Subject: Six-axis robot arm for waterjet trimming cells

We build cells that trim moulded carpets and headliners with a water jet. Each cell has two tables: one is cut while the other is unloaded. We need a six-axis industrial robot arm, delivered with its cutting head, valve and high-pressure water line fitted. Some buyers will later strip the cutting equipment and use the arm for handling.

The wrist centre must reach 2,013 mm from the vertical axis, and the tool flange must carry 20 kg. We need at least 150°/s on the three main axes and 380°/s on the three wrist axes, with repeatability within ±0.05 mm. Stripped, the arm must be able to face any direction round its base. With the water line on, a 120° swing about the vertical axis is enough. The arm must hold its pose when power fails.

The cell is wet and full of fibre and grit, so we ask for IP65. The complete arm may weigh up to 300 kg.

It stands on our steel stand, which has eight M16 threads, 30 mm deep, at (±158, ±118) and (±118, ±158) mm from the centre. The tool side must follow ISO 9409-1-50-7-M6. Our cabinet holds the 400 V drive amplifiers and the stop circuit, and supplies regulated 24 V. Air comes at 6 bar. The water arrives in 4.8 mm steel tube through the top of the stand, beside the foot; we will drill where you tell us.

We plan on 1,500 arms a year. The factory cost should stay below EUR 15,000 each, without cabinet and pump. Processes and suppliers are your choice.

---

**What two metres and 20 kg ask for**

The worst static case is the arm stretched out level. From the shoulder axis to the flange face is then 2.01 m, so the load alone asks for 20 × 9.81 × 2.01 = 394 Nm. With the arm's own weight I estimate 1,224 Nm at axis 2 and 333 Nm at axis 3. These two figures govern the layout.

**Sharing the reach between link and forearm**

Axis 2 stands 160 mm ahead of axis 1 and 520 mm up. The link arm is 980 mm long, and the wrist centre lies 860 mm along and 150 mm above the elbow. That gives 160 + 980 + √(860² + 150²) = 2,013 mm.

A link 100 mm shorter with a longer forearm would save some weight in the link. But it adds 20 × 9.81 × 0.1 = 20 Nm at axis 3, where a 340 Nm reducer has 7 Nm to spare. The long link stays.

**A shoulder without a balancer**

A cycloidal reducer 188 mm across gives 900 Nm in its short build, which would need a spring balancer. That means a strut and two more pivots beside a joint that travels from −185° to +65°. I take the long build, 106 mm deep and rated 1,250 Nm, which fits inside the shoulder. Sixteen M10 screws on a 104 mm circle hold the link arm to it. At 2,250 Nm peak each must hold 2,250 / 0.052 / 16 = 2.7 kN by friction. A class 12.9 screw clamping with 50 kN holds about 7.5 kN.

The link arm stands on one side of the column and the motor on the other. The link bows outward, and the forearm lies in the middle plane.

**Iron below the elbow, aluminium beyond it**

Base, column and link arm are stiffness parts. Aluminium has 0.41 times the stiffness of ductile iron and 0.38 times its density, so an equally stiff link arm would save under a tenth of its mass. The cost target therefore settles it: sand-cast ductile iron, cored, with link walls of about 6.5 mm.

Beyond the elbow the housing's walls are 7 mm of aluminium. Iron of equal stiffness would be 3 mm, thinner than a sand foundry pours well, so density counts directly. Arm housing, forearm tube, wrist body and swing housing are cast A356.

**Turning past half a circle**

A fixed stop 36 mm wide and a dog 32 mm wide, meeting at a radius of 163 mm, use up 24°. That leaves 336°, and the arm could not face every way. The dog instead throws over a pivoted pawl, which leans 32° to either side onto a buffer. Axis 1 gets ±185°.

The cables must pass the same joint. An outside loop would catch on the cell, so the axis 1 reducer is hollow. Its motor stands 90 mm behind the axis and drives through a 22:68 gear pair. A steel sleeve with a 55 mm bore leads the harness, about 20 mm thick, through the centre.

**Three motors in the root of the forearm**

Motors at the wrist would save shafts. But moving the axis 5 and 6 motors, 1.6 kg each, some 0.65 m outward adds 3.2 × 9.81 × 0.65 = 20 Nm at axis 3. It would also take cables into the wettest joint.

All three motors therefore sit at the forearm's root and drive concentric shafts of 26, 19 and 10 mm. Two go through toothed belts and one through a bellows coupling. Mitre gears and belts lead on to axes 5 and 6. Strain wave reducers come last, so play in the mitres is divided by 80 at axis 5 and by 50 at axis 6. Shims set each mesh.

**Torque, axis by axis**

I count 80% of the motors' torque as reaching the main axes, and 70% the wrist axes.

- **Axis 1:** 11 Nm × 113.6 × 0.8 = 1,000 Nm, against a reducer rating of 980 Nm. With about 230 kg m² stretched out (estimate), the 2,450 Nm peak reaches 200°/s in a third of a second.
- **Axis 2:** 11 × 153 × 0.8 = 1,346 Nm; needed 1,224, rated 1,250.
- **Axis 3:** 4.8 × 120 × 0.8 = 461 Nm; needed 333, rated 340.
- **Axis 4:** rated 82 Nm. With axis 5 bent square, a load at the flange face asks for 20 × 9.81 × 0.153 = 30 Nm.
- **Axis 5:** rated 61 Nm, against the same 30 Nm plus the swing housing's weight.
- **Axis 6:** rated 21 Nm, which holds 20 kg at 107 mm off its axis.

An estimated 2,950 Nm tilts the axis 1 bearing at peak. Shared over the eight anchors, which stand 197 mm from the axis, that pulls up to 2 × 2,950 / (8 × 0.197) = 3,700 N on one M16.

**Making 1,500 a year**

Elbow and wrist covers are die cast, since these numbers carry the dies. Flat lids, brackets and the connector box are laser-cut sheet and need no tools of their own. Gears are case-hardened 16MnCr5. The mitre gears' bearing sleeves are turned from 7075, three of them identical. One motor type serves axes 1 and 2, and another serves axes 4 to 6. Motors, each with resolver and holding brake, are bought complete, as are reducers, bearings, seals and belts.

**Cables and seals in a wet cell**

One harness runs from the connector box through axis 1, across axis 2 in a bent steel tube, up inside the link arm and through the hollow axis 3 reducer. It is held on both sides of each joint. Free lengths of 520, 415 and 475 mm take the twist, at axis 1 up to 185 / 0.52 = 356° per metre; the cables' life under it is to be tested. No robot cable enters the wrist. Gaskets seal the covers, O-rings the large motors and main reducers, and lip seals the turning shafts.

**Bringing water across moving joints**

A hose with swivels would put wearing high-pressure seals at every axis. Steel tube can flex if it is long enough. For axis 1 it lies in a 1,060° spiral in three slotted combs. At 300 mm radius it opens to 318 and closes to 279 mm over 141° of swing. Two reels of coiled tube serve axes 2 and 3, and open coils surround the wrist. Clamps and the reels hold the tube on the arm. How far axes 2 to 6 may turn with these coils on isn't worked out yet; the controller needs those limits before release. Please drill the stand for it 296 mm from the vertical axis, 35° to the left of straight ahead, and hold the tube fast there.

Opened much further, the spiral would jam in its slots and tear. While the line is on, a steel bar 20 mm thick therefore stands on the base and meets axis 1's dog at 43°. At the drive's peak it takes 2,450 / 0.163 = 15 kN. As that push comes 87 mm above the middle of its four M16 screws, the worst of them must hold 13.5 kN by friction. A class 12.9 screw clamping with 130 kN holds about 19.5 kN. For handling, the bar comes off.

**Building and opening it**

Column and axis 1 reducer go onto the base first, then the shoulder drive, link arm and arm housing. The wrist motors, with their belts tensioned, form one unit built on the bench. It drops onto two ledges, located by dowels. The forearm's shafts plug into it by two splines and a clamped coupling. When its belts are changed, the forearm comes off and the unit lifts out whole. The harness is laid while every opening is free, and most of the water equipment goes on last.

**Check against the brief**

- **Reach:** met, 2,013 mm.
- **Payload of 20 kg:** to be tested. Axes 2 and 3 run at 98% of rating when stretched out, on estimated masses. The supplier must confirm the axis 2 rating, which is scaled from the short build. At full reach the load's centre may lie only 7 / 196 = 0.036 m beyond the flange; further out, the load must be lighter.
- **Speed:** to be tested. The design speeds are 175°/s or more on the main axes and 430°/s or more at the wrist. The motors of axes 4 and 5 then turn fastest, at 430 / 6 × 80 = 5,730 rpm, which the suppliers of motors and reducers must confirm.
- **Repeatability and IP65:** to be tested.
- **Any direction, stripped:** met, ±185° once the stop bar is off.
- **120° with water line:** met by geometry, 141°, from 44° to 185° to the left of straight ahead. The cell's program must keep axis 1 inside it, and the tables must lie there. One wrong move past 44° could tear the high-pressure tube, so the stop bar blocks axis 1 at 43° while the line is on; at 185° the pawl does so. The bar holds the drive's peak torque, but not a crash at full speed. Tube life is to be tested.
- **Holding without power:** every motor has a brake; to be tested.
- **Mass:** 271 kg of the 300 kg allowed, including an estimated 15 kg of cutting equipment with its stop bar; to be confirmed by weighing.
- **Stand and tool flange:** met. The anchor screws reach 27 mm into your 30 mm threads, and the flange has seven M6 threads on a 50 mm circle.
- **Supplies:** met for power and air. The connector box takes the 400 V, the 24 V and the air. For the water, please tell us the pump's pressure; tube, coupling and head must be rated for it.
- **Cost:** not costed; quotes must show whether it stays below EUR 15,000. Iron castings, shared motors and untooled sheet parts serve it.

Two weak spots remain. The axis 1 bearing's tilting limit of 3,200 Nm is also scaled and leaves 8%, so the supplier must confirm it too. The stops on axes 2 and 3 are meant for the drive's peak torque, 2,250 / 0.119 = 18.9 kN at axis 2, or an arm leaning on them with its brake released; their lugs and the link wall beneath must still be worked out for that. They don't hold a crash at full speed, nor a free fall from upright, so the arm must be propped before a brake is released. An arm that breaks through could strike someone, so before release these stops and those of axis 1 must be sized and tested to catch it at top speed with 20 kg on the flange. Axis 2 needs longer buffers for that, and the supplier must state what single blow the axis 1 bearing survives: stretched out, about 180 kg m² (estimate) at 3.05 rad/s carries 840 J, and 18 mm of buffer at 119 mm radius, even squeezed flat, would tilt that bearing with 840 / 0.151 = 5,600 Nm. This is missed so far: the model still lacks the longer axis 2 buffers, whose length depends on that figure and for which the column's dogs must move back, and its stops on axes 1 to 3, the stop bar among them, are not yet sized for such a crash.

design.py (build123d, millimetres) builds the pieces and their assembly, and ends with product, the parts list, where each made piece names the folder of its shop programs. Its other words: bodies: what moves as one, the first standing still; joins: how the copies of a body hold; joints: a tree, each at 0 in the pose drawn; stops: copies that meet at the end of a range; couples: gears, screws, belts and cables; followers: pushed along until they touch; cables: drawn only; order: each copy with the way it comes from, and how far; show: about six seconds of the product at work; stands: false if it is held, hung or bolted down; mounted: what a wall, door or bench holds; edge: stands at a table's edge; yearly: how many are made in a year; spec: the ratings, loads, sizes and flows of such a product; drives: what moves each axis; tools: tool points with their payload; harnesses: wires and cables with their ends, holds and runs, cut to length. Part 1 of 5:

FILE: design.py
"""Six-axis industrial arm, 2013 mm reach, 20 kg, dressed for waterjet cutting."""
import math
from collections import namedtuple
from functools import cache

from build123d import *


# ---------------------------------------------------------------- axes
A2_FORWARD, A2_HEIGHT = 160, 520
LINK_LENGTH, ELBOW_OFFSET, FOREARM_LENGTH, FLANGE_REACH = 980, 150, 860, 153
POSE = {"A1": 104, "A2": -129.5, "A3": 139.5, "A4": -53, "A5": 100, "A6": 108}
TRAVEL = {"A1": (-185, 185), "A2": (-185, 65), "A3": (-138, 175), "A4": (-350, 350), "A5": (-130, 130), "A6": (-350, 350)}
ANCHOR_DEPTH, ANCHOR_WASHER = 27, 3  # how far the anchor screws reach below the foot into the stand

# Each link's frame: x forward, y to the robot's left, z up or along the link arm.
BASE = Pos(0, 0, ANCHOR_DEPTH)
COLUMN = BASE * Rot(0, 0, POSE["A1"])
LINK = COLUMN * Pos(A2_FORWARD, 0, A2_HEIGHT) * Rot(0, POSE["A2"] + 90, 0)
ARM = LINK * Pos(0, 0, LINK_LENGTH) * Rot(0, POSE["A3"] - 90, 0)
WRIST = ARM * Pos(FOREARM_LENGTH, 0, ELBOW_OFFSET) * Rot(POSE["A4"], 0, 0)
SWING = WRIST * Rot(0, POSE["A5"], 0)
FLANGE = SWING * Rot(POSE["A6"], 0, 0)

# ---------------------------------------------------------------- fits and threads
SHRINK, PRESS, TIGHT, JOURNAL = 0.07, 0.04, 0.02, 0.01  # interference on the diameter: shrink fit, press fit, N7 bearing seat, m5 journal; the ball bearings have C3 play for these
SMALL_JOURNAL, BOND = 0.007, 0.03  # interference of a k5 journal of 10, which takes 6 of its bearing's 8 to 23 microns of play; gap for retaining compound
SEAT, SLIP, WIDE_SLIP, RUN = 0.01, 0.04, 0.12, 0.08  # play on the diameter: H7 seat, spigot, spigot from 100 up, running fit
LEAD = 0.5  # lead-in chamfer
KEY_PROUD = {3: 1.2, 5: 2, 6: 2.5}  # how far a DIN 6885 key of each width stands out of its shaft
GASKET_SHEET, GASKET = 1, 0.8  # as cut and as squeezed
SHIM = 0.5  # nominal; the fitter picks from 0.3 to 0.7 in steps of 0.05
STOCK, DRAFT, POCKET_R = 3, 0.02, 10.5  # machining stock and draft on castings; corner of a milled pocket
PITCH = {3: 0.5, 4: 0.7, 5: 0.8, 6: 1, 8: 1.25, 10: 1.5, 12: 1.75, 16: 2}
CLEAR = {3: 3.4, 4: 4.5, 5: 5.5, 6: 6.6, 8: 9, 10: 11, 12: 13.5, 16: 18}
HEAD = {3: 5.5, 4: 7, 5: 8.5, 6: 10, 8: 13, 10: 16, 12: 18, 16: 24}
SOCKET = {3: 2.5, 4: 3, 5: 4, 6: 5, 8: 6, 10: 8, 12: 10, 16: 14}
CUT = Mode.SUBTRACT


# ---------------------------------------------------------------- work planes, named by the way they face
def up(z, x=0, y=0):
    return Plane((x, y, z), (1, 0, 0), (0, 0, 1))


def down(z, x=0, y=0):
    return Plane((x, y, z), (1, 0, 0), (0, 0, -1))


def left(y, x=0, z=0):
    return Plane((x, y, z), (1, 0, 0), (0, 1, 0))


def right(y, x=0, z=0):
    return Plane((x, y, z), (1, 0, 0), (0, -1, 0))


def ahead(x, y=0, z=0):
    return Plane((x, y, z), (0, 1, 0), (1, 0, 0))


def astern(x, y=0, z=0):
    return Plane((x, y, z), (0, -1, 0), (-1, 0, 0))


def polar(r, angle):
    return r * math.cos(math.radians(angle)), r * math.sin(math.radians(angle))


def radial(r, angle, z):
    return Plane((*polar(r, angle), z), (*polar(1, angle + 90), 0), (*polar(1, angle), 0))


def within(outer, inner):
    return Plane(outer.location * inner.location)


def flipped(plane, z=0):
    return within(plane, down(z))


def circle_of(count, diameter, first=None):
    first = 180 / count if first is None else first
    return [polar(diameter / 2, first + 360 * k / count) for k in range(count)]


def grid(width, height, x=0, y=0):
    return [(x + i * width / 2, y + j * height / 2) for i, j in ((-1, -1), (1, -1), (1, 1), (-1, 1))]


def oblong(x0, x1, y0, y1):
    return [(x0, y0), (x1, y0), (x1, y1), (x0, y1)]


def crowned(x0, x1, y0, y1, radius, parting=0):
    """An oblong with draft from a parting line along x."""
    low, high = (parting - y0) * DRAFT, (y1 - parting) * DRAFT
    return [(x0 + low, y0, radius), (x1 - low, y0, radius), (x1, parting), (x1 - high, y1, radius), (x0 + high, y1, radius), (x0, parting)]


def both_sides(half):
    """An outline from its half at positive x, listed from the bottom to the top."""
    return [*half, *[(-p[0], *p[1:]) for p in reversed(half) if p[0]]]


# ---------------------------------------------------------------- features
def sketch(corners, radius=0, plane=Plane.XY):
    """A face inside corners (x, y) or (x, y, own radius)."""
    spans = []
    for k, corner in enumerate(corners):
        before, here, after = (Vector(*corners[(k + i) % len(corners)][:2]) for i in (-1, 0, 1))
        r = corner[2] if len(corner) > 2 else radius
        a, b = (before - here).normalized(), (after - here).normalized()
        half = math.radians(a.get_angle(b)) / 2
        spans.append([here + a * (r / math.tan(half)), here + (a + b).normalized() * (r / math.sin(half) - r), here + b * (r / math.tan(half))] if r else [here])
    edges = []
    for span, following in zip(spans, spans[1:] + spans[:1]):
        edges += [Edge.make_three_point_arc(*span)] if len(span) > 1 else []
        edges += [Edge.make_line(span[-1], following[0])] if (span[-1] - following[0]).length > 1e-6 else []
    return plane * Face(Wire(edges))


def prism(corners, z0, z1, plane=Plane.XY, radius=0, taper=0, mode=Mode.ADD):
    way = plane.z_dir * math.copysign(1, z1 - z0)
    face = sketch(corners, radius, plane.offset(z0))
    return extrude(face if face.normal_at().dot(way) > 0 else -face, abs(z1 - z0), dir=way, taper=taper, mode=mode)


def turned(profile, plane=Plane.XY, mode=Mode.ADD):
    """The profile (r, z) revolved about the plane's normal."""
    return revolve(sketch(profile, 0, within(plane, Plane.XZ)), Axis(plane.origin, plane.z_dir), mode=mode)


def rod(diameter, z0, z1, plane=Plane.XY, at=((0, 0),), mode=Mode.ADD):
    faces = [within(plane, up(z0, x, y)) * Face(Wire.make_circle(diameter / 2)) for x, y in at]
    return extrude(faces, z1 - z0, dir=plane.z_dir, mode=mode)


def ring_profile(bore, outside, z0, z1, edge=0.3):
    a, b = bore / 2, outside / 2
    return [(a + edge, z0), (b - edge, z0), (b, z0 + edge), (b, z1 - edge), (b - edge, z1), (a + edge, z1), (a, z1 - edge), (a, z0 + edge)]


# Holes go into the plane. kind: "tap" (blind), "nut" (tapped through), "clear", "drill", "ream" or "cone";
# spot: diameter and height of a counterbore or spot face above the plane; blind: a plain hole that ends in the drill's point.
# fine: the pitch, if not coarse; drilled: how deep the drill goes, if well beyond a blind thread.
Holes = namedtuple("Holes", "plane at kind size depth spot blind fine drilled", defaults=[None, False, None, None])
# A stepped bore into the plane: steps of (diameter, depth); those listed in fits are finished to H7 and have a lead-in.
Bore = namedtuple("Bore", "plane steps fits", defaults=[()])
# A machined face: all within the outline (a diameter, or corners) is cut away to that height above the plane.
Facing = namedtuple("Facing", "plane outline height", defaults=[STOCK + 1])


def oil_way(plane, length):
    """A drilled passage with the thread of a plug in its mouth."""
    return Holes(plane, [(0, 0)], "tap", 10, 16, drilled=length)


def plug_boss(way, length):
    turned([(0, -length), (10, -length), (10, 0, 1.5), (0, 0)], way.plane)


def thread_pitch(holes):
    return holes.fine or PITCH[holes.size]


def drill_size(holes):
    if holes.kind in ("tap", "nut"):
        return round(holes.size - thread_pitch(holes) + 0.01, 1)
    return CLEAR[holes.size] if holes.kind == "clear" else holes.size


def drill_depth(holes):
    return holes.drilled or holes.depth + (2 * thread_pitch(holes) if holes.kind == "tap" else 0)


def hole_cuts(holes):
    r, deep = drill_size(holes) / 2, drill_depth(holes)
    mouth = holes.size / 2 if holes.kind in ("tap", "nut") else r
    profile = [(0, holes.spot[1]), (holes.spot[0] / 2, holes.spot[1]), (holes.spot[0] / 2, 0), (mouth, 0)] if holes.spot else [(0, LEAD), (mouth, LEAD)]
    profile += [(mouth, 0 if holes.kind == "cone" else -holes.depth)]
    profile += [(r, -holes.depth), (r, -deep), (0, -deep - r * math.tan(math.radians(20)))] if holes.kind == "tap" else [(0, -deep - holes.blind * r * math.tan(math.radians(31)))]
    hole = turned(profile, mode=Mode.PRIVATE)
    return [holes.plane * Pos(x, y) * hole for x, y in holes.at]


def bore_cuts(bore):
    profile, top = [(0, 0)], 0
    for diameter, depth in bore.steps:
        r = diameter / 2
        profile += [(r + LEAD, -top), (r, -top - LEAD)] if diameter in bore.fits else [(r, -top)]
        profile, top = [*profile, (r, -depth)], depth
    return [turned([*profile, (0, -top)], bore.plane, Mode.PRIVATE)]


def facing_cuts(facing):
    if isinstance(facing.outline, list):
        return [prism(facing.outline, 0, facing.height, facing.plane, POCKET_R, mode=Mode.PRIVATE)]
    return [rod(facing.outline, 0, facing.height, facing.plane, mode=Mode.PRIVATE)]


def machined(*features):
    """Cuts the faces, then the bores, then the holes."""
    for kind, cuts in ((Facing, facing_cuts), (Bore, bore_cuts), (Holes, hole_cuts)):
        if tools := [cut for feature in features if isinstance(feature, kind) for cut in cuts(feature)]:
            add(tools, mode=CUT)


# Sheet metal: a panel has holes (x, y, d), windows and flanges. A flange stands on the edge from start
# to end, with its panel's x outward and y along that edge; a positive angle folds it up.
Panel = namedtuple("Panel", "outline holes windows flanges", defaults=[(), (), ()])
Fold = namedtuple("Fold", "start end angle panel")
Sheet = namedtuple("Sheet", "thickness radius panel")


def sized(points, diameter):
    return [(x, y, diameter) for x, y in points]


def rounded(corners, radius):
    return [(x, y, radius) for x, y in corners]


def disc(diameter):
    return rounded(grid(diameter, diameter), diameter / 2)


def gasket(outline, window, holes):
    return Sheet(GASKET_SHEET, 0, Panel(outline, sized(holes.at, CLEAR[holes.size]), windows=[window]))


def shim(bore, outside, holes):
    return Sheet(SHIM, 0, Panel(disc(outside), sized(holes.at, CLEAR[holes.size]) + [(0, 0, bore + 0.4)]))


def panels(sheet, panel=None, plane=Plane.XY, bend=None):
    """Each panel with its plane, and the section, axis and angle of the bend that leads to it."""
    panel = panel or sheet.panel
    yield panel, plane, bend
    for fold in panel.flanges:
        edge = Vector(*fold.end) - Vector(*fold.start)
        root = within(plane, Plane(fold.start, (edge.Y, -edge.X, 0), (0, 0, 1)))
        centre = sheet.thickness + sheet.radius if fold.angle > 0 else -sheet.radius
        hinge = Axis(root.from_local_coords((0, 0, centre)), root.y_dir * -math.copysign(1, fold.angle))
        section = sketch(oblong(0, edge.length, 0, sheet.thickness), 0, within(root, Plane.YZ))
        beyond = Plane(root.location * Pos(0, 0, centre) * Rot(0, -fold.angle, 0) * Pos(0, 0, -centre))
        yield from panels(sheet, fold.panel, beyond, (section, hinge, abs(fold.angle)))


def sheet_metal(sheet):
    with BuildPart() as piece:
        for panel, plane, bend in panels(sheet):
            if bend:
                revolve(*bend)
            prism(panel.outline, 0, sheet.thickness, plane)
            for x, y, diameter in panel.holes:
                rod(diameter, 0, sheet.thickness, plane, [(x, y)], CUT)
            for window in panel.windows:
                prism(window, 0, sheet.thickness, plane, mode=CUT)
    return piece.part


# ---------------------------------------------------------------- standard parts
def hexagon(across):
    return circle_of(6, across / math.cos(math.radians(30)))


@cache
def make_screw(size, length):
    r, head, edge = size / 2, HEAD[size] / 2, size / 10
    with BuildPart() as screw:
        turned([(0, -length), (r - edge, -length), (r, edge - length), (r, 0), (head, 0), (head, size - edge), (head - edge, size), (0, size)])
        prism(hexagon(SOCKET[size]), size * 0.45, size, mode=CUT)
    return screw.part


@cache
def make_set_screw(size, length):
    with BuildPart() as screw:
        turned([(0, -length), (size * 0.38, -length), (size / 2, size * 0.12 - length), (size / 2, 0), (0, 0)])
        prism(hexagon(size / 2), -0.4 * length, 0, mode=CUT)
    return screw.part


# ISO 7379: diameter and length of the shoulder, of the thread and of the head
ShoulderScrew = namedtuple("ShoulderScrew", "shoulder thread head")
PAWL_SCREW = ShoulderScrew((20, 40), (16, 22), (30, 14))


@cache
def make_shoulder_screw(sizes):
    (d, length), (size, tip), (head, height) = sizes
    r, end = d / 2 - SEAT, -length - tip
    with BuildPart() as screw:
        turned([(0, end), (size / 2 - LEAD, end), (size / 2, end + LEAD), (size / 2, -length), (r, -length), (r, 0), (head / 2, 0), (head / 2, height, LEAD), (0, height)])
        prism(hexagon(d / 2), height * 0.45, height, mode=CUT)
    return screw.part


@cache
def make_ring(bore, outside, width):
    """A washer, bush or drawn-cup needle bearing."""
    with BuildPart() as ring:
        turned(ring_profile(bore, outside, 0, width, 0.2))
    return ring.part


CLINCH_HOLE = 5.4


@cache
def make_clinch_nut():
    with BuildPart() as nut:
        turned([(2, -0.9), (CLINCH_HOLE / 2, -0.9), (CLINCH_HOLE / 2, 0), (3.95, 0), (3.95, 2), (2, 2)])
    return nut.part


CIRCLIP_GROOVE, CIRCLIP = (33, 1.6), 1.5  # DIN 471 for a shaft of 35


def make_circlip():
    with BuildPart() as clip:
        turned(oblong(CIRCLIP_GROOVE[0] / 2, CIRCLIP_GROOVE[0] / 2 + 3, 0, CIRCLIP))
        prism(oblong(0, 20, -1.5, 1.5), 0, CIRCLIP, mode=CUT)
    return clip.part


STUD = 9  # thread length at each end of an M5 spacer


@cache
def make_spacer(length):
    with BuildPart() as spacer:
        prism(hexagon(8), 0, length)
        rod(5, -STUD, 0)
        rod(5, length - STUD - 2, length, mode=CUT)
    return spacer.part


WATER_TUBE, TUBE_CLAMP, CLAMP_SCREWS = 4.8, (37, 30, 27), [(-10, 0), (10, 0)]  # DIN 3015-1, group 1a; the tube runs along y


def clamp_bolts(plane):
    return Holes(plane, CLAMP_SCREWS, "tap", 6, 15)


@cache
def make_tube_clamp():
    length, width, height = TUBE_CLAMP
    with BuildPart() as clamp:
        prism(grid(length, width), 0, height, radius=3)
        rod(WATER_TUBE, -width, width, left(0, 0, height / 2), mode=CUT)
        rod(CLEAR[6], 0, height, at=CLAMP_SCREWS, mode=CUT)
        for side in (-1, 1):
            prism(grid(8, 0.6, side * length / 2, height / 2), -width, width, right(0), mode=CUT)
    return clamp.part


BEARINGS = {"6800": (10, 19, 5), "6900": (10, 22, 6), "6000": (10, 26, 8), "6805": (25, 37, 7), "6807": (35, 47, 7), "6007": (35, 62, 14), "6809": (45, 58, 7), "6815": (75, 95, 10)}  # sealed, clearance C3
NEEDLE_BEARING = (10, 14, 10)  # HK1010


@cache
def make_bearing(number, outer):
    bore, outside, width = BEARINGS[number]
    split, race = (bore + 0.32 * (outside - bore)) / 2, (outside - bore) / 25
    track = [(split, 0), (split, width * 0.3), (split + race, width / 2), (split, width * 0.7), (split, width)]
    with BuildPart() as ring:
        if outer:
            turned([*[(r + RUN / 2, z) for r, z in track], (outside / 2 - 0.3, width), (outside / 2, width - 0.3), (outside / 2, 0.3), (outside / 2 - 0.3, 0)])
        else:
            turned([*track, (bore / 2, width), (bore / 2, 0)])
    return ring.part


SEAL_WIDTH, CORD, THIN_CORD = 7, 2, 1.5  # lip seal; O-ring cords
GROOVES = {CORD: (1.6, 2.6), THIN_CORD: (1.25, 2)}  # depth and width


@cache
def make_lip_seal(bore, outside, width=SEAL_WIDTH):
    """Open toward the oil at z = 0."""
    a, b = bore / 2, outside / 2
    section = [(1, 0), (1, 1), (0.15, 1), (-0.1 / (b - a), 0.3), (0.15, 0.15), (0.32, 0.15), (0.4, 0.7), (0.75, 0.7), (0.75, 0)]
    with BuildPart() as seal:
        turned([(a + r * (b - a), z * width) for r, z in section])
    return seal.part


@cache
def make_o_ring(spigot, cord=CORD):
    with BuildPart() as ring:
        Torus(spigot / 2 - GROOVES[cord][0] + cord / 2, cord / 2)
    return ring.part


def o_ring_groove(spigot, z, cord=CORD):
    depth, width = GROOVES[cord]
    turned(oblong(spigot / 2 - depth, spigot / 2 + 1, z - width / 2, z + width / 2), mode=CUT)


# ---------------------------------------------------------------- end stops and zeros
# A stop: radius and y of its two buffers, and half the width of the pedestal under their lug. They hold the drive's peak torque, or the arm on a released brake.
Stop = namedtuple("Stop", "radius y pedestal")
A2_STOP, A3_STOP = Stop(119, -117, 30), Stop(126, -111, 44)
LUG_HALF, BUFFER_HEIGHT, PAWL_BUFFER_HEIGHT = 15, 18, 32  # half the lug between two buffers; a buffer on the link arm, and on the base
BUFFER_D, BUFFER_STUD, OVERRUN = 40, (8, 10), 1  # OVERRUN: degrees from the end of the range to the root of a dog
BUFFER_SPOT = (BUFFER_D + 2, 4)
GAUGE_REACH, GAUGE_THREAD, INDEX_PIN = 25, 18, 4  # from a zero gauge's seat to the other link and to the end of its thread; pins of the wrist's setting gauge
GAUGE_GAP, GAUGE_STROKE = 3, 6  # its pin rests this far off the other link, clear of the buffers, and can be pressed this far


def lug_end(stop):
    return stop.y + BUFFER_D / 2 - 1


def dog_side(stop, angle, way, *more):
    """The face that a buffer meets squarely when its lug passes that angle, and more corners (outward, behind) from the buffer's middle."""
    corners = [(-BUFFER_SPOT[0] / 2, 0), (BUFFER_SPOT[0] / 2, 0), *more]
    return [tuple(Vector(stop.radius + out, way * (LUG_HALF + BUFFER_HEIGHT + behind)).rotate(Axis.Z, angle + way * OVERRUN))[:2] for out, behind in corners]


def zero_seat(plane):
    """The pin of a zero gauge sinks deepest into this cone when the axis stands at its mastering angle."""
    return Holes(plane, [(0, 0)], "cone", 6, 3)


def index_hole(plane):
    """One on each side of a wrist axis; the setting gauge's two pins enter them only at zero."""
    return Holes(plane, [(0, 0)], "ream", INDEX_PIN, 4.5, blind=True)


# ---------------------------------------------------------------- servo motors: the flange on z = 0, the shaft toward -z
Motor = namedtuple("Motor", "width length flange pilot pcd screw shaft reach key")
MAIN_MOTOR = Motor(124, 215, 14, 110, 145, 8, 22, 55, 6)
ELBOW_MOTOR = Motor(100, 150, 10, 80, 115, 6, 19, 40, 6)
WRIST_MOTOR = Motor(60, 112, 7, 50, 70, 5, 14, 35, 5)
PILOT = 4.5
SHAFT_COLLAR, SHAFT_THREAD = (28, 8), (8, 19)  # a main motor's shaft: diameter of its collar and how far it stands out; its DIN 332 centre thread
POWER_PLUG, SIGNAL_PLUG = down(163, -11, 85), down(163, 16, 77)  # mouths of a main motor's angled sockets
POWER_PLUG_LENGTH, SIGNAL_PLUG_LENGTH = 60, 46
REAR_SOCKET, REAR_SOCKET_Y = 10, 10  # height and place of the two sockets on a covered motor


def motor_bolts(motor):
    return circle_of(4, motor.pcd)


def motor_bays(motor):
    """Diameter, start and end of the magnets, the brake and the resolver."""
    return [(round(motor.width * d), round(motor.length * a), round(motor.length * b)) for d, a, b in ((0.5, 0.15, 0.6), (0.7, 0.66, 0.8), (0.45, 0.85, 0.95))]


@cache
def make_stator(motor):
    half, flute = motor.width / 2 - 1, motor.pcd / 2 - HEAD[motor.screw] / 2 - 0.75
    side = flute * math.sqrt(2) - half
    outline = both_sides([(side, -half), (half, -side), (half, side), (side, half)])
    with BuildPart() as stator:
        prism(outline, motor.flange, motor.length, radius=motor.width / 16)
        chamfer(stator.edges().group_by(Axis.Z)[-1], motor.width / 40)
        prism(grid(motor.width, motor.width), 0, motor.flange, radius=motor.width / 11)
        turned([(0, -PILOT), (motor.pilot / 2 - 0.3, -PILOT), (motor.pilot / 2, 0.3 - PILOT), (motor.pilot / 2, 0), (0, 0)])
        rod(CLEAR[motor.screw], 0, motor.flange, at=motor_bolts(motor), mode=CUT)
        if motor != WRIST_MOTOR:
            o_ring_groove(motor.pilot, -PILOT / 2)
        if motor == MAIN_MOTOR:
            for turn in (0, 90, 180, 270):  # raised side panels, parted at the brake's seam
                for z0, z1 in ((motor.flange, 118), (120, motor.length - 6)):
                    prism(both_sides([(side + 9, half - 10), (side + 8, half - 2), (side + 4, half + 1)]), z0, z1, Plane.XY.rotated((0, 0, turn)))
            prism(oblong(-32, 30, half, half + 5), 158, 202, radius=2)
            for mouth, d in ((POWER_PLUG, 26), (SIGNAL_PLUG, 15)):
                turned([(0, 0), (d / 2, 0), (d / 2, -30, d / 3), (0, -30)], mouth)
                rod(d - 3, half, mouth.origin.Y, left(0, mouth.origin.X, mouth.origin.Z + 16))
                rod(d - 6, -9, 0, mouth, mode=CUT)
        else:
            for y, size in ((REAR_SOCKET_Y, (17, 13)), (-REAR_SOCKET_Y, (22, 10))):
                prism(grid(*size, 0, y), motor.length, motor.length + REAR_SOCKET)
        rod(motor.shaft + RUN, -PILOT, motor.length - 3, mode=CUT)
        for d, z0, z1 in motor_bays(motor):
            rod(d, z0, z1, mode=CUT)
    return stator.part


@cache
def make_rotor(motor):
    r, (d, z0, z1) = motor.shaft / 2, motor_bays(motor)[0]
    with BuildPart() as rotor:
        turned([(0, -motor.reach), (r - LEAD, -motor.reach), (r, LEAD - motor.reach), (r, z0 + 0.1), (d / 2 - 0.5, z0 + 0.1), (d / 2 - 0.5, z1 - 0.1), (r, z1 - 0.1), (r, motor.length - 4), (0, motor.length - 4)])
        prism(oblong(0, r + KEY_PROUD[motor.key], -motor.key / 2, motor.key / 2), 3 - motor.reach, 28 - motor.reach)
        if motor == MAIN_MOTOR:
            rod(SHAFT_COLLAR[0], -SHAFT_COLLAR[1], -PILOT - LEAD)
            rod(SHAFT_THREAD[0], -motor.reach, SHAFT_THREAD[1] - motor.reach, mode=CUT)
    return rotor.part


def make_brake(motor):
    d, z0, z1 = motor_bays(motor)[1]
    with BuildPart() as brake:
        turned(ring_profile(motor.shaft + 1, d, z0, z1))
    return brake.part


def make_resolver(motor):
    d, z0, z1 = motor_bays(motor)[2]
    with BuildPart() as resolver:
        turned(ring_profile(motor.shaft + 1, d, z0, z1))
    return resolver.part


@cache
def make_round_plug(diameter, length):
    r = diameter / 2
    with BuildPart() as plug:
        turned([(0, -9), (r - 3, -9), (r - 3, 0), (r, 0), (r + 0.6, 1), (r + 0.6, length * 0.3), (r - 1, length * 0.32), (r - 1, length * 0.4), (r, length * 0.42), (r, length * 0.72), (r - 2.5, length * 0.76), (r - 2.5, length), (0, length)])
        prism(hexagon(diameter - 3), length * 0.8, length * 0.96)
    return plug.part


# ---------------------------------------------------------------- reducers: the hub's mounting face on z = 0
# hub: diameter, length; body and rim of the case: diameter, from, to; shaft: diameter of the input and where it starts
Reducer = namedtuple("Reducer", "hub body rim shaft hollow case_holes hub_holes ratio")
A1_REDUCER = Reducer((196, 65), (218, 10, 65), (260, 25, 47), (75 + JOURNAL, 27), 60, Holes(down(25), circle_of(16, 240), "clear", 10, 22), Holes(down(0), circle_of(12, 164), "tap", 12, 20), 36.75)
HUB_DRAIN, DRAIN_R, DRAIN_ANGLE = 8, 62, 30  # the oil way through A1's hub, and its place between two screws
# A2's reducer is the long build of its frame, with discs and crank bearings half as wide again as the short build's of 900 Nm. Its rating, like A1's tilting moment, is scaled from the sizes
# and is for the supplier to confirm. Its length lies inside the shoulder
A2_REDUCER = Reducer((128, 106), (150, 3, 106), (188, 3, 29), (30, 24), 0, Holes(down(12), circle_of(16, 170), "clear", 8, 17, (14, 9)), Holes(down(0), circle_of(16, 104), "tap", 10, 18), 153)
A3_REDUCER = Reducer((116, 56), (146, 3, 56), (184, 3, 28), (45 + JOURNAL, 22), 35, Holes(down(12), circle_of(12, 166), "clear", 8, 16, (14, 9)), Holes(down(0), circle_of(8, 84), "tap", 10, 18), 40)
A4_REDUCER = Reducer((84, 25), (96, 5, 30), (120, 5, 27), (36, -12), 36, Holes(down(5), circle_of(12, 110), "clear", 4, 22), Holes(up(18), circle_of(8, 64), "clear", 6, 18, (11, 7)), 80)
A5_REDUCER = Reducer((64, 21), (76, 13, 29), (92, 21, 29), (20, 3), 0, Holes(up(29), circle_of(8, 84, 0), "clear", 4, 8), Holes(up(15), circle_of(8, 44), "clear", 5, 15, (9.5, 6)), 80)
A6_REDUCER = Reducer((52, 40), (60, 3, 50), (80, 13, 23), (20, 14), 0, Holes(down(13), circle_of(8, 70), "clear", 4, 10), Holes(down(0), circle_of(8, 42), "tap", 4, 10), 50)


def main_bearing(reducer, play=0):
    """The row of rollers between hub and case."""
    r, z = reducer.hub[0] / 2, (reducer.body[1] + reducer.hub[1]) / 2
    return [(r - 1, z - 2.5 - play), (r + 1.5 + play, z), (r - 1, z + 2.5 + play)]


def input_bearing(reducer, play=0):
    r, z = reducer.shaft[0] / 2, reducer.hub[1] - 10
    return [(r - 1, z - 3 - play), (r + 2 + play, z), (r - 1, z + 3 + play)]


def o_ring_level(reducer):
    return reducer.rim[2] + 8


def make_reducer_case(reducer):
    with BuildPart() as case:
        turned(ring_profile(reducer.hub[0] + RUN, *reducer.body, LEAD))
        turned(ring_profile(reducer.body[0] - 4, *reducer.rim, LEAD))
        turned(main_bearing(reducer, RUN), mode=CUT)
        if reducer.case_holes.size >= 8:
            o_ring_groove(reducer.body[0], o_ring_level(reducer))
        machined(reducer.case_holes)
        if reducer is A3_REDUCER:  # its counterbores are open to the rim
            (width, depth), seat = reducer.case_holes.spot, reducer.case_holes.plane
            for at in reducer.case_holes.at:
                prism(oblong(0, width, -width / 2, width / 2), 0, depth, within(seat, Plane(at, at, (0, 0, 1))), mode=CUT)
    return case.part


def make_reducer_hub(reducer):
    (d, length), (shaft, start) = reducer.hub, reducer.shaft
    with BuildPart() as hub:
        turned([(0, 0), (d / 2 - LEAD, 0), (d / 2, LEAD), (d / 2, length), (0, length)])
        turned(main_bearing(reducer))
        rod(shaft + RUN, start - 1, length, mode=CUT)
        if reducer.hollow:
            rod(reducer.hollow, 0, length, mode=CUT)
        if reducer is A1_REDUCER:
            rod(HUB_DRAIN, 0, length, at=[polar(DRAIN_R, DRAIN_ANGLE)], mode=CUT)
        turned(input_bearing(reducer, RUN), mode=CUT)
        machined(reducer.hub_holes)
    return hub.part


def make_input_sleeve(reducer, seat, end):
    """The hollow sun gear of A1 or A3, with a collar under the centre gear's seat."""
    d, start = reducer.shaft
    with BuildPart() as sleeve:
        turned(ring_profile(reducer.hollow + 3, d, start, end - LEAD, LEAD))
        turned(ring_profile(d - 2, d + 7, seat - 3, seat))
        turned(input_bearing(reducer))
    return sleeve.part


def make_a2_input_gear():
    (d, start), flange = A2_REDUCER.shaft, A2_MOTOR.origin.Y - LINK_FACE_A2
    tip = flange - MAIN_MOTOR.reach
    with BuildPart() as gear:
        turned([(0, start), (d / 2 - 1, start), (d / 2, start + 1), (d / 2, tip - 11), (19, tip - 6), (19, flange - 12), (0, flange - 12)])
        turned(input_bearing(A2_REDUCER))
        rod(MAIN_MOTOR.shaft + SEAT, tip - LEAD, flange, mode=CUT)
        keyway(MAIN_MOTOR.shaft, MAIN_MOTOR.key, tip, flange)
    return gear.part


def make_wave_generator(reducer):
    d, start = reducer.shaft
    with BuildPart() as generator:
        rod(d, start, reducer.hub[1] - 1)
        turned(input_bearing(reducer))
        if reducer is A4_REDUCER:
            rod(d, start, reducer.hub[1] + 1)
            rod(reducer.hub[0] - 1, reducer.hub[1] + LEAD, reducer.body[2] - 1)  # cam, with ways for the hub's screws
            rod(reducer.hub_holes.spot[0], reducer.hub[1], reducer.body[2], at=reducer.hub_holes.at, mode=CUT)
            rod(OUTER_SHAFT.outside - PRESS / 2, start, reducer.body[2], mode=CUT)
        elif reducer is A5_REDUCER:
            rod(CROSS_SHAFT, start, CROSS_END - A5_SEAT.origin.Y)
            add(Pos(0, 0, -A5_SEAT.origin.Y) * CROSS_KEY_SEAT.location * make_cross_key())
        else:  # a keyed hub; its nose stops the cross shaft's bearing
            tip, end = A6_SEAT.origin.X - CROSS_END, A6_SEAT.origin.X - CHEEK_OUT - 0.2
            rod(d, start, end - NOSE)
            rod(CROSS_COLLAR, end - NOSE, end)
            rod(CROSS_SHAFT + SEAT, tip - 1, end, mode=CUT)
            keyway(CROSS_SHAFT, CROSS_KEY[0], tip - 1, end, Plane.XY.rotated((0, 0, 180)))
    return generator.part


# ---------------------------------------------------------------- base
FOOT_HALF, FOOT_CORNER, FOOT_EDGE, FOOT_PAD = 178, 126, 16, 25
BASE_TOP, BASE_DECK, BASE_REAR = 140, 112, -198
BASE_BELL = [(0, 8), (175, 8), (174, FOOT_EDGE + 1), (146, 54, 25), (126, BASE_TOP + STOCK, 4), (0, BASE_TOP + STOCK)]
BASE_RIB = [(110, 20), (192, 20), (186, 30), (152, 62, 40), (130, 136), (110, 136)]
TIE_BAR, FINGER = (16, 10), (10, 36)  # section of a cast bar; diameter and length of its finger, which the harness is tied to
BASE_BAR = Plane((-176, -16, 64), (0, 1, 0), (1, 0, 0))  # x toward the harness, z along it
A1_SEAT = up(BASE_TOP)
ANCHORS = Holes(up(FOOT_PAD), grid(316, 236) + grid(236, 316), "clear", 16, FOOT_PAD, (33, 8))
BASE_BOLTS = Holes(down(BASE_DECK), A1_REDUCER.hub_holes.at, "clear", 12, BASE_TOP - BASE_DECK, (22, 4))
# A1's oil runs down through the reducer's hub, past an O-ring, and out through the deck to a plug in the base's side
DRAIN_LEVEL, DRAIN_MOUTH, DRAIN_RING = 124, 133, 12
BASE_PLUGS = [oil_way(radial(DRAIN_MOUTH, DRAIN_ANGLE, DRAIN_LEVEL), DRAIN_MOUTH - DRAIN_R)]
DRAIN_WELL = Holes(A1_SEAT.offset(-GROOVES[CORD][0]), [polar(DRAIN_R, DRAIN_ANGLE)], "drill", HUB_DRAIN + 2, BASE_TOP - DRAIN_LEVEL + 3, (DRAIN_RING + 2 * CORD, GROOVES[CORD][0]), True)
BOX_BOLTS = Holes(astern(BASE_REAR), grid(176, 96, 0, 72), "tap", 6, 12)
BASE_EARTH = Holes(astern(BASE_REAR), [(-21, 122), (61, 122)], "tap", 6, 14)
DUCT_MOUTH = oblong(-74, 74, 16, 106)
POST_BOLTS, A1_GAUGE_LEVEL = Holes(ahead(162), [(0, 104), (0, 126)], "tap", 6, 12), 157
# The A1 stop is a pawl that the column's dog throws over, so that it meets a buffer 6 degrees beyond half a turn each way
PAWL_BOSS, PAWL_THICK, PAWL_PLAY, PAWL_LEAN, PAWL_HALF, PAWL_FINGER, PAWL_ARM = left(153, 0, 84), 20, 0.2, 32, 18, 120, 92
PAWL_SUNK = PAWL_SCREW.shoulder[1] - PAWL_THICK - PAWL_PLAY
PAWL_BOLT = Holes(PAWL_BOSS.offset(-PAWL_SUNK), [(0, 0)], "nut", PAWL_SCREW.thread[0], 24, (PAWL_SCREW.shoulder[0], PAWL_SUNK))
PAWL_BUFFERS = Holes(up(PAWL_BOSS.origin.Z - PAWL_HALF - PAWL_BUFFER_HEIGHT), [(76, 163), (-76, 163)], "tap", BUFFER_STUD[0], 13, BUFFER_SPOT)
# While the water line is on, A1 has only this travel, and a bar on the base meets the column's dog just beyond its lower end. Without line and bar it has its full TRAVEL.
# On the bar's seat x runs along the dog's path, from the dog's middle, and y upward
WATER_TRAVEL = (44, 185)
STOP_BAR_ANGLE = WATER_TRAVEL[0] - OVERRUN - 90
STOP_BAR_SEAT, STOP_BAR_OUTLINE, STOP_BAR_THICK, STOP_BAR_GRIP = radial(153, STOP_BAR_ANGLE, 0), oblong(-80, -16, 56, 192), 20, 12
STOP_BAR_BOLTS = Holes(STOP_BAR_SEAT, grid(32, 56, -48, 94), "tap", 16, 25)
BASE_WORK = [Facing(down(0), grid(2 * FOOT_HALF + 32, 2 * FOOT_HALF + 32)), Facing(down(0), oblong(BASE_REAR - 14, -FOOT_HALF + 50, -122, 122)), BASE_BOLTS,
             Bore(up(BASE_TOP + STOCK), [(A1_REDUCER.hub[0] + WIDE_SLIP, STOCK)], [A1_REDUCER.hub[0] + WIDE_SLIP]), ANCHORS, DRAIN_WELL,
             Facing(astern(BASE_REAR), oblong(-120, 120, -12, 150)), BOX_BOLTS, BASE_EARTH, Facing(POST_BOLTS.plane, oblong(-36, 36, 90, 152), STOCK + 2), POST_BOLTS,
             Facing(PAWL_BOSS, 76), PAWL_BOLT, PAWL_BUFFERS, Facing(STOP_BAR_SEAT, oblong(-86, -10, 50, 150), 20), STOP_BAR_BOLTS]


@cache
def base_skin():
    with BuildPart() as skin:
        half = [(FOOT_CORNER, -FOOT_HALF), (FOOT_HALF, -FOOT_CORNER), (FOOT_HALF, FOOT_CORNER), (FOOT_CORNER, FOOT_HALF)]
        prism(both_sides(half), -STOCK, FOOT_EDGE, radius=30, taper=3)
        turned(BASE_BELL)
        for angle in (45, 135, 225, 315):
            corner = Plane.XY.rotated((0, 0, angle))
            prism([(130, -56), (186, -68), (218, -37), (218, 37), (186, 68), (130, 56)], -STOCK, FOOT_PAD + 1.5, corner, 18, 3)
            rib = within(corner, Plane.XZ)
            loft([sketch([(r - drop, z, *rest) for r, z, *rest in BASE_RIB], 0, rib.offset(side)) for side, drop in ((-20, 14), (-4, 0), (4, 0), (20, 14))], ruled=True)
        prism(both_sides([(101, -STOCK), (97.5, BASE_TOP - 1, 14)]), -STOCK, 130, ahead(BASE_REAR))  # cable duct
        prism(oblong(110, 168, -24, 24), 12, BASE_TOP - 1, radius=8, taper=2)  # post of the A1 zero gauge
        prism(oblong(-26, 26, 100, PAWL_BOSS.origin.Y + STOCK + 1), 12, PAWL_BOSS.origin.Z + 24, radius=6, taper=1.2)
        prism(oblong(80, 158, -86, -10), 12, BASE_TOP - 1, Plane.XY.rotated((0, 0, STOP_BAR_ANGLE)), 6, 1.2)  # boss of the stop bar
        plug_boss(BASE_PLUGS[0], 10)
        for x, y in PAWL_BUFFERS.at:
            turned([(0, -STOCK), (23, -STOCK), (20.5, PAWL_BUFFERS.plane.origin.Z + 2), (0, PAWL_BUFFERS.plane.origin.Z + 2)], up(0, x, y))
    return skin.part


def tie_bar(plane, start, end):
    """Leaves a bar and its finger standing in a core."""
    prism(grid(*TIE_BAR), start, end, within(plane, left(0)), 2.5, mode=CUT)
    turned([(0, 0), (FINGER[0] / 2, 0), (FINGER[0] / 2, FINGER[1], 3), (0, FINGER[1])], plane, CUT)


@cache
def base_room():
    with BuildPart() as room:
        turned([(0, -STOCK - 1), (146, -STOCK - 1), (144, 18, 10), (124, 48, 20), (108, BASE_DECK - 2, 14), (38, BASE_DECK - 2, 6), (37, BASE_TOP + STOCK + 1), (0, BASE_TOP + STOCK + 1)])
        prism(DUCT_MOUTH, -STOCK - 1, 125, ahead(BASE_REAR), 14)
        tie_bar(BASE_BAR, -60, 10)
    return room.part


def casting(skin, room, work):
    with BuildPart() as piece:
        add(skin)
        add(room, mode=CUT)
        machined(*work)
    return piece.part


def make_base():
    return casting(base_skin(), base_room(), BASE_WORK + BASE_PLUGS)


PAWL = flipped(PAWL_BOSS, PAWL_THICK + PAWL_PLAY / 2)
PAWL_EYE = Holes(up(PAWL_THICK), [(0, 0)], "ream", PAWL_SCREW.shoulder[0] + SLIP, PAWL_THICK)


def pawl_outline():
    """A finger, and two arms that lie flat on their buffers when it leans."""
    tip = [(*tuple(Vector(PAWL_ARM, y).rotate(Axis.Z, PAWL_LEAN))[:2], 2) for y in (-PAWL_HALF, -PAWL_HALF / 3)]
    return sketch(both_sides([(0, -PAWL_HALF / polar(1, PAWL_LEAN)[0], PAWL_HALF), *tip, (PAWL_HALF, 34, 10), (PAWL_HALF, PAWL_FINGER, 4)]))


def make_stop_pawl():
    with BuildPart() as pawl:
        extrude(pawl_outline(), PAWL_THICK)
        machined(PAWL_EYE)
    return pawl.part


STOP_BAR_EYES = Holes(up(STOP_BAR_GRIP), STOP_BAR_BOLTS.at, "clear", 16, STOP_BAR_GRIP, (26, STOP_BAR_THICK - STOP_BAR_GRIP + 1))


def make_stop_bar():
    with BuildPart() as bar:
        prism(STOP_BAR_OUTLINE, 0, STOP_BAR_THICK, radius=4)
        machined(STOP_BAR_EYES)
    return bar.part


GAUGE_HOLDER = Sheet(8, 0, Panel(rounded(oblong(-16, 16, 94, A1_GAUGE_LEVEL + 9), 4), sized(POST_BOLTS.at, CLEAR[6])))
A1_GAUGE = Holes(up(GAUGE_HOLDER.thickness), [(0, A1_GAUGE_LEVEL)], "nut", 8, GAUGE_HOLDER.thickness)


def make_gauge_holder():
    with BuildPart() as holder:
        add(sheet_metal(GAUGE_HOLDER))
        machined(A1_GAUGE)
    return holder.part


# ---------------------------------------------------------------- spur stages of A1 and A3
# seat: where the wheel starts above the reducer's hub face; hub: its length with the collar that meets the bearing
Stage = namedtuple("Stage", "module pinion wheel width seat hub bearing seal sleeve pinion_length")
A1_STAGE = Stage(2, 22, 68, 20, 82, 28, "6815", 75, 134, 79)
A3_STAGE = Stage(1.5, 24, 72, 12, 60, 16, "6809", 47, 98, 33)
BACKLASH = 0.02


def centres(stage):
    return stage.module * (stage.pinion + stage.wheel) / 2


def bearing_top(stage):
    return stage.seat + stage.hub + BEARINGS[stage.bearing][2]


def stage_bore(seat, reducer, stage):
    """Seats of the bearing and the lip seal over a centre gear."""
    outside, width = BEARINGS[stage.bearing][1:]
    steps = [(outside - TIGHT, width + 2), (outside - 6, width + 3), (stage.seal, width + 3 + SEAL_WIDTH), (reducer.hollow + 4, width + 20)]
    return Bore(flipped(seat, stage.seat + stage.hub - 2), steps, [outside - TIGHT, stage.seal])


# ---------------------------------------------------------------- rotating column
SKIRT_R, SKIRT_BOTTOM, SKIRT_TOP, COLUMN_WALL = 150, 147, 272, 10
A1_MOTOR_ANGLE = 187
A1_MOTOR = up(308, *polar(centres(A1_STAGE), A1_MOTOR_ANGLE))
PINION_BEARING = A1_MOTOR.offset(-59)  # a 6007 close above the A1 pinion's teeth takes their force off the motor; it floats in its seat
PINION_SEAT = Bore(PINION_BEARING.offset(BEARINGS["6007"][2] + 3), [(BEARINGS["6007"][1] + SEAT, BEARINGS["6007"][2] + 6)], [BEARINGS["6007"][1] + SEAT])
A2_MOTOR = Plane((A2_FORWARD, 50, A2_HEIGHT), (0, 0, -1), (0, 1, 0))
SHOULDER = left(0, A2_FORWARD, A2_HEIGHT)
LINK_FACE_A2, LINK_FACE_A3 = -124, -102
A2_SEAT = SHOULDER.offset(LINK_FACE_A2)
DRUM_R, DRUM_FACE = 95, LINK_FACE_A2 + A2_REDUCER.rim[2]
UPRIGHT = [(250, -62, 134, -108, 108, 70), (310, -22, 168, -99, 88, 36), (400, 12, 210, -92, 64, 28), (460, 42, 234, -90, 46, 22), (A2_HEIGHT, 70, 250, -88, 38, 15)]  # z, x0, x1, y0, y1, corner
BAY_LEAN = 13
BAY = Plane((105, 94, 335), (-1, 0, 0), (0, *polar(1, BAY_LEAN)))  # wiring bay
COLUMN_BAR, COLUMN_PORT = Plane((54, 0, 311), (-1, 0, math.sqrt(3)), (math.sqrt(3), 0, 1)), (116, 352)  # the tie bar; x, z of the harness's way out
PORT_D, PORT_IN, PORT_WALL = 46, -83, 14  # that port's size, and the span of the slanting wall round it
COMB_R, COMB_ANGLES, COMB_LEVEL, COMB_SETOFF, BAND_THICK = 197, (34, 124, 214), 236, 42, 5
COMB_LUG = within(radial(COMB_R - BAND_THICK, COMB_ANGLES[2], COMB_LEVEL), up(0, COMB_SETOFF, 6))
BAND_LUG = radial(COMB_R - BAND_THICK, sum(COMB_ANGLES[:2]) / 2, COMB_LEVEL)
REEL_LUG = right(-158, 30, COMB_LEVEL)
A1_DOG = oblong(-16, 16, 170, 204)  # its upright flanks meet the tip of the leaning pawl and throw it over
A2_DOGS = [dog_side(A2_STOP, angle, way, (6, 38), (-40, 38))[::way] for angle, way in zip(TRAVEL["A2"], (-1, 1))]
A2_MASTERED = -40  # A3 is mastered at 90 and the other axes at 0
A1_CASE_BOLTS = Holes(flipped(A1_SEAT, A1_REDUCER.rim[2]), A1_REDUCER.case_holes.at, "tap", 10, 20)
A2_CASE_BOLTS = Holes(flipped(A2_SEAT, A2_REDUCER.rim[2]), A2_REDUCER.case_holes.at, "tap", 8, 15)
A1_MOTOR_BOLTS, A2_MOTOR_BOLTS = (Holes(seat, motor_bolts(MAIN_MOTOR), "tap", 8, 18) for seat in (A1_MOTOR, A2_MOTOR))
GUARD_BOLTS = Holes(BAY, grid(118, 72), "tap", 5, 10)
COMB_LUG_BOLTS, BAND_LUG_BOLTS = (Holes(lug, [(0, -14), (0, 14)], "tap", 8, 15) for lug in (COMB_LUG, BAND_LUG))
REEL_LUG_BOLTS = Holes(REEL_LUG, [(-32, 0), (32, 0)], "tap", 8, 14)
A2_CASE_R, A2_PLUG_Y = 80, 6  # of the A2 gear case and its plugs
A2_DRAIN = oil_way(ahead(A2_FORWARD + 70, A2_PLUG_Y, A2_HEIGHT - A2_CASE_R + 4), 70)  # level with the case's floor
# A1's filler and vent, then A2's filler, level plug and drain
COLUMN_PLUGS = [Holes(radial(145, angle, 233), [(0, 0)], "nut", 10, 22) for angle in (0, 320)] + [
    Holes(plane, [(0, 0)], "nut", 10, 24) for plane in (up(A2_HEIGHT + DRUM_R + 1, A2_FORWARD, A2_PLUG_Y), ahead(A2_FORWARD + DRUM_R + 1, A2_PLUG_Y, A2_HEIGHT))] + [A2_DRAIN]
A1_ZERO = zero_seat(ahead(SKIRT_R - 5.5, 0, A1_GAUGE_LEVEL))
A2_GAUGE = Holes(SHOULDER.offset(lug_end(A2_STOP) + GAUGE_REACH), [polar(A2_STOP.radius, A2_MASTERED)], "nut", 8, 20, (18, 4))
BAY_WINDOW, COLUMN_EARTH = grid(56, 64), Holes(BAY, [(41, 0)], "tap", 6, 12)
BAND_TAB_BOLT = Holes(within(BAND_LUG, left(42, 0, -22)), [(0, 0)], "tap", 8, 14, (50, 4))
CLIP_HOLES = [Holes(plane, [(0, 0)], "tap", 5, 7) for plane in (within(SHOULDER, radial(DRUM_R + 1, 216, -6)), radial(SKIRT_R - 4.2, 127, 216))]
COLUMN_WORK = [Facing(down(SKIRT_BOTTOM), 2 * SKIRT_R), Facing(A1_CASE_BOLTS.plane, A1_REDUCER.rim[0] + 4), Bore(A1_CASE_BOLTS.plane, [(A1_REDUCER.body[0] + WIDE_SLIP, 21)], [A1_REDUCER.body[0] + WIDE_SLIP]), stage_bore(A1_SEAT, A1_REDUCER, A1_STAGE), A1_CASE_BOLTS,
               Facing(A2_CASE_BOLTS.plane, 2 * DRUM_R + 4), Bore(A2_CASE_BOLTS.plane, [(A2_REDUCER.body[0] + WIDE_SLIP, A2_REDUCER.body[2] - A2_REDUCER.rim[2] + 2)], [A2_REDUCER.body[0] + WIDE_SLIP]), A2_CASE_BOLTS,
               Facing(A2_MOTOR, grid(144, 144)), Bore(A2_MOTOR, [(MAIN_MOTOR.pilot + SLIP, PILOT + 1)], [MAIN_MOTOR.pilot + SLIP]), A2_MOTOR_BOLTS,
               Facing(A1_MOTOR, oblong(-76, 64, -76, 76), STOCK + 3), Bore(A1_MOTOR, [(MAIN_MOTOR.pilot + SLIP, PILOT + 1)], [MAIN_MOTOR.pilot + SLIP]), PINION_SEAT, A1_MOTOR_BOLTS,
               Facing(REEL_LUG, grid(112, 64)), REEL_LUG_BOLTS, Facing(BAY, grid(148, 116)), GUARD_BOLTS, COLUMN_EARTH, COMB_LUG_BOLTS, BAND_LUG_BOLTS, BAND_TAB_BOLT]


def upright(wall=0):
    return [sketch(crowned(x0 + wall, x1 - wall, y0 + wall, y1 - wall, max(r - wall, 6)), 0, up(z)) for z, x0, x1, y0, y1, r in UPRIGHT]


@cache
def column_skin():
    with BuildPart() as skin:
        turned([(0, SKIRT_BOTTOM), (SKIRT_R - 6, SKIRT_BOTTOM), (SKIRT_R - 5, 166), (SKIRT_R, 170), (SKIRT_R, 204, 8), (SKIRT_R - 4, 212, 8), (SKIRT_R - 6, SKIRT_TOP - 8, 22), (0, SKIRT_TOP)])
        loft(upright())
        parting = -A1_MOTOR.origin.Y
        loft([sketch(crowned(rear, 80, -half, half, r, parting), 0, A1_MOTOR.offset(z)) for z, rear, half, r in ((-104, -46, 52, 38), (-84, -62, 62, 34), (-10, -63, 63, 20))], ruled=True)
        prism(crowned(-66, 82, -65, 65, 14, parting), -12, STOCK, A1_MOTOR)
        turned([(0, DRUM_FACE - STOCK), (DRUM_R - 1, DRUM_FACE - STOCK), (DRUM_R + 1, 0), (DRUM_R - 1, 44, 14), (0, 44)], SHOULDER)
        prism(grid(132, 132), 0, A2_MOTOR.origin.Y + STOCK, SHOULDER, 14, 2)
        turned([(0, -34), (20, -34, 8), (22, 0), (20, 42, 8), (0, 42)], within(SHOULDER, up(0, -82, -28)))  # lifting boss
        loft([sketch(grid(76 - 2 * inset, 26 - 2 * inset), 6, astern(x, 4, A2_HEIGHT - 12)) for x, inset in ((78, 0), (56, 2))])  # plate pad
        for lug in (COMB_LUG, BAND_LUG):
            prism(grid(44, 58), -68, 0, lug, 8, 3)
        prism(grid(100, 48), -50, STOCK, REEL_LUG, 8, 3)
        loft([sketch(grid(110, 112, 14), 12, BAY.offset(-46)), sketch(grid(138, 106), 12, BAY.offset(-16)), sketch(grid(136, 104), 12, BAY.offset(STOCK))], ruled=True)
        prism(grid(32, 34), -24, STOCK, BAND_TAB_BOLT.plane, 6, 2)
        plug_boss(A2_DRAIN, 16)
        prism(A1_DOG, SKIRT_R - 10, SKIRT_R + 27, right(0), 3, 1)
        for dog in A2_DOGS:
            prism(dog, 0, A2_STOP.y - BUFFER_D / 2 + 1, SHOULDER, 3, 1)
        prism(oblong(DRUM_R - 20, A2_STOP.radius + 16, -16, 16), -A2_GAUGE.depth, STOCK, within(A2_GAUGE.plane, Plane.XY.rotated((0, 0, A2_MASTERED))), 12)
    return skin.part

@cache
def column_room():
    seat, roof = A1_CASE_BOLTS.plane.origin.Z - STOCK, BASE_TOP + A1_STAGE.seat + A1_STAGE.hub - 2
    with BuildPart() as room:
        loft(upright(COLUMN_WALL))  # cable way
        rod(500, 0, SKIRT_TOP + 2, mode=CUT)
        rod(2 * DRUM_R - 4, -120, 120, SHOULDER, mode=CUT)
        rod(22, -A2_DRAIN.drilled, 0, A2_DRAIN.plane, mode=CUT)
        prism(grid(160, 130), -18, 30, BAY, mode=CUT)
        turned([(0, roof - 1), (28, roof - 1), (28, SKIRT_TOP + 1), (34, SKIRT_TOP + 1), (32, 296, 14), (0, 296)])
        prism(BAY_WINDOW, -50, STOCK + 1, BAY, 14)
        rod(PORT_D, 60, 110, right(0, *COLUMN_PORT))
        tie_bar(COLUMN_BAR, -12, 110)
        bore = A1_REDUCER.body[0] / 2 - STOCK
        turned([(0, SKIRT_BOTTOM - 1), (134, SKIRT_BOTTOM - 1), (133, seat, 4), (bore, seat), (bore, 218), (128, 218, 8), (128, roof, 12), (0, roof)])  # A1 gear case
        bore, mouth, face = BEARINGS["6007"][1] / 2 - STOCK, PINION_SEAT.plane.origin.Z, A1_MOTOR.origin.Z + STOCK + 1
        turned([(0, roof - 8), (bore, roof - 8), (bore, mouth), (35, mouth), (35, face), (0, face)], up(0, A1_MOTOR.origin.X, A1_MOTOR.origin.Y))  # the pinion's well
        bore, face = A2_REDUCER.body[0] / 2 - STOCK, A2_MOTOR.origin.Y + STOCK + 1
        turned([(0, DRUM_FACE - STOCK - 1), (bore, DRUM_FACE - STOCK - 1), (bore, -13), (A2_CASE_R, -6, 6), (A2_CASE_R, 22, 10), (46, 24, 5), (46, face), (0, face)], SHOULDER)  # A2 gear case
    return room.part


def make_column():
    return casting(column_skin(), column_room(), [*COLUMN_WORK, *COLUMN_PLUGS, *CLIP_HOLES, A1_ZERO, A2_GAUGE])


# ---------------------------------------------------------------- link arm
LINK_WALL, LINK_WEB, HUB_RECESS = 6.5, 20, 2
LINK_COVER_A2, LINK_COVER_A3 = right(-294), right(-201, 0, LINK_LENGTH)
LOWER_COVER, UPPER_COVER = 160, 136
# z, half width and y of the inner corners, y of the inner ridge, half width and y of the widest line
LINK_ROWS = [(0, 88, -172, -162, 116, -270), (130, 79, -207, -194, 113, -297), (280, 67, -206, -194, 99, -316), (440, 60, -199, -189, 88, -319),
             (600, 54, -189, -181, 81, -299), (750, 51, -174, -166, 80, -269), (870, 57, -148, -140, 84, -230), (LINK_LENGTH, 80, -118, -112, 84, -172)]
LINK_BARS = [Plane((0, y, z), (0, -1, 0), (0, 0, 1)) for y, z in ((-224, 100), (-188, LINK_LENGTH - 220))]
LINK_BOLTS_A2, LINK_BOLTS_A3 = (Holes(right(face - LINK_WEB, 0, z), reducer.hub_holes.at, "clear", 10, LINK_WEB, (18, 4)) for face, z, reducer in ((LINK_FACE_A2, 0, A2_REDUCER), (LINK_FACE_A3, LINK_LENGTH, A3_REDUCER)))
LINK_EARTH = Holes(LINK_BOLTS_A2.plane, [(0, 0)], "nut", 6, LINK_WEB, LINK_BOLTS_A2.spot)
LOWER_COVER_BOLTS, UPPER_COVER_BOLTS = (Holes(plane, circle_of(6, size - 14, 0), "tap", 5, 10) for plane, size in ((LINK_COVER_A2, LOWER_COVER), (LINK_COVER_A3, UPPER_COVER)))
STOP_LUGS = [(A2_STOP, A2_STOP.radius), (A3_STOP, LINK_LENGTH - A3_STOP.radius)]
BUFFER_HOLES = [Holes(side(way * LUG_HALF, stop.y, z), [(0, 0)], "nut", BUFFER_STUD[0], LUG_HALF, BUFFER_SPOT) for stop, z in STOP_LUGS for side, way in ((ahead, 1), (astern, -1))]
LINK_ZEROS = [zero_seat(left(lug_end(stop), 0, z)) for stop, z in STOP_LUGS]
LINK_PAD = Plane((-93, -111, LINK_LENGTH + 23), z_dir=(-0.92, 0.31, 0.24))  # round pad on the head
LINK_RIDGE, RIDGE_SIZE = ahead(0, -334, 480), (13, 24, 112)  # low pad across the back, for a dress
LINK_WORK = [Facing(left(LINK_FACE_A2 + HUB_RECESS), 192), Bore(left(LINK_FACE_A2 + HUB_RECESS), [(A2_REDUCER.hub[0] + WIDE_SLIP, HUB_RECESS)], [A2_REDUCER.hub[0] + WIDE_SLIP]),
             Facing(left(LINK_FACE_A3 + HUB_RECESS, 0, LINK_LENGTH), 192, 13), Bore(left(LINK_FACE_A3 + HUB_RECESS, 0, LINK_LENGTH), [(A3_REDUCER.hub[0] + WIDE_SLIP, HUB_RECESS)], [A3_REDUCER.hub[0] + WIDE_SLIP]),
             Facing(LINK_COVER_A2, LOWER_COVER + 4, 20), Facing(LINK_COVER_A3, UPPER_COVER + 4, 32), LINK_BOLTS_A2, LINK_BOLTS_A3, LINK_EARTH, LOWER_COVER_BOLTS, UPPER_COVER_BOLTS, *BUFFER_HOLES, *LINK_ZEROS]


def link_section(z, inner, y_inner, ridge, wide, y_wide, wall=0):
    half = [(0, y_wide - 19 + wall, 60), (wide - 26 - wall / 3, y_wide - 15 + wall, 20 - wall), (wide - wall * 1.1, y_wide + wall / 2, 14 - wall), (inner - wall * 0.85, y_inner - wall * 0.9, 10 - wall / 2), (0, ridge - wall, 20)]
    return sketch(both_sides(half), 0, up(z))


def link_ridge(wall=0):
    height, width, length = RIDGE_SIZE
    for side in (-1, 1):
        prism(grid(height, width - wall, wall), 0, side * (length / 2 - wall), LINK_RIDGE, 4, 1.5)


@cache
def link_skin():
    low, high = LINK_COVER_A2.origin.Y - STOCK, LINK_COVER_A3.origin.Y - STOCK
    with BuildPart() as skin:
        loft([link_section(*row) for row in LINK_ROWS])
        face = LINK_FACE_A2 + HUB_RECESS + STOCK
        turned([(0, face), (94, face), (99, -160, 60), (126, -274, 16), (88, low), (0, low - 2)], left(0))
        face = LINK_FACE_A3 + HUB_RECESS + STOCK
        turned([(0, face), (92, face), (106, -140, 36), (82, -194, 20), (72, high), (0, high - 2)], left(0, 0, LINK_LENGTH))
        turned([(0, -4), (10.5, -4), (10, 1.2, 1), (0, 1.2)], LINK_PAD)
        link_ridge()
        for (stop, z), way, root in zip(STOP_LUGS, (1, -1), (-212, -164)):  # stop lugs on their pedestals
            step, half = stop.y - BUFFER_D / 2 - 2, LUG_HALF + 2
            rows = ((root, stop.pedestal + 10, -55, 30, 22), (step, stop.pedestal, -50, 24, 12), (step - 6, half + 1, -22, 22, 4), (lug_end(stop), half, -21, 21, 4))
            for pair in (rows[:2], rows[2:]):
                loft([sketch(oblong(-x, x, *sorted((z + way * inner, z + way * outer))), r, right(y)) for y, x, inner, outer, r in pair])
    return skin.part


@cache
def link_room():
    with BuildPart() as room:
        loft([link_section(*row, LINK_WALL) for row in LINK_ROWS])
        link_ridge(LINK_WALL)
        for cover, size, bolts in ((LINK_COVER_A2, LOWER_COVER, LINK_BOLTS_A2), (LINK_COVER_A3, UPPER_COVER, LINK_BOLTS_A3)):
            floor = cover.origin.Y - bolts.plane.origin.Y + 2
            rod(size + 20, -17, 60, cover, mode=CUT)
            rod(size + 10, floor - 40, floor - 1, cover, mode=CUT)
            turned([(0, floor), (size / 2 + 7, floor, 10), (size / 2 + (26 if cover is LINK_COVER_A2 else 3), -24, 10), (size / 2 - 15, -16), (size / 2 - 15, 40), (0, 40)], cover)
        rod(50, -LINK_WEB - 6, HUB_RECESS + STOCK + 1, left(LINK_FACE_A3, 0, LINK_LENGTH))
        for bar in LINK_BARS:
            tie_bar(bar, -120, 120)
    return room.part


def make_link_arm():
    return casting(link_skin(), link_room(), LINK_WORK)


# ---------------------------------------------------------------- arm housing and elbow cover
HOUSING_TILT, SEAM_ANGLE, HOUSING_WALL, COVER_WALL = 13, 36, 7, 3.5
HOUSING = Plane.XY.rotated((0, -HOUSING_TILT, 0))  # the elbow box is tilted against the forearm
SEAM = within(HOUSING, Plane((-117, 55, 0), (*polar(-1, SEAM_ANGLE), 0), (*polar(1, SEAM_ANGLE + 90), 0)))
A3_SEAT, A3_MOTOR = left(LINK_FACE_A3), Plane((0, 0, centres(A3_STAGE)), HOUSING.x_dir, (0, 1, 0))
HOUSING_FACE, NECK_END, NECK_R, BAY_TOP = LINK_FACE_A3 + A3_REDUCER.rim[2], 485, 73, 204
FOREARM = ahead(0, 0, ELBOW_OFFSET)
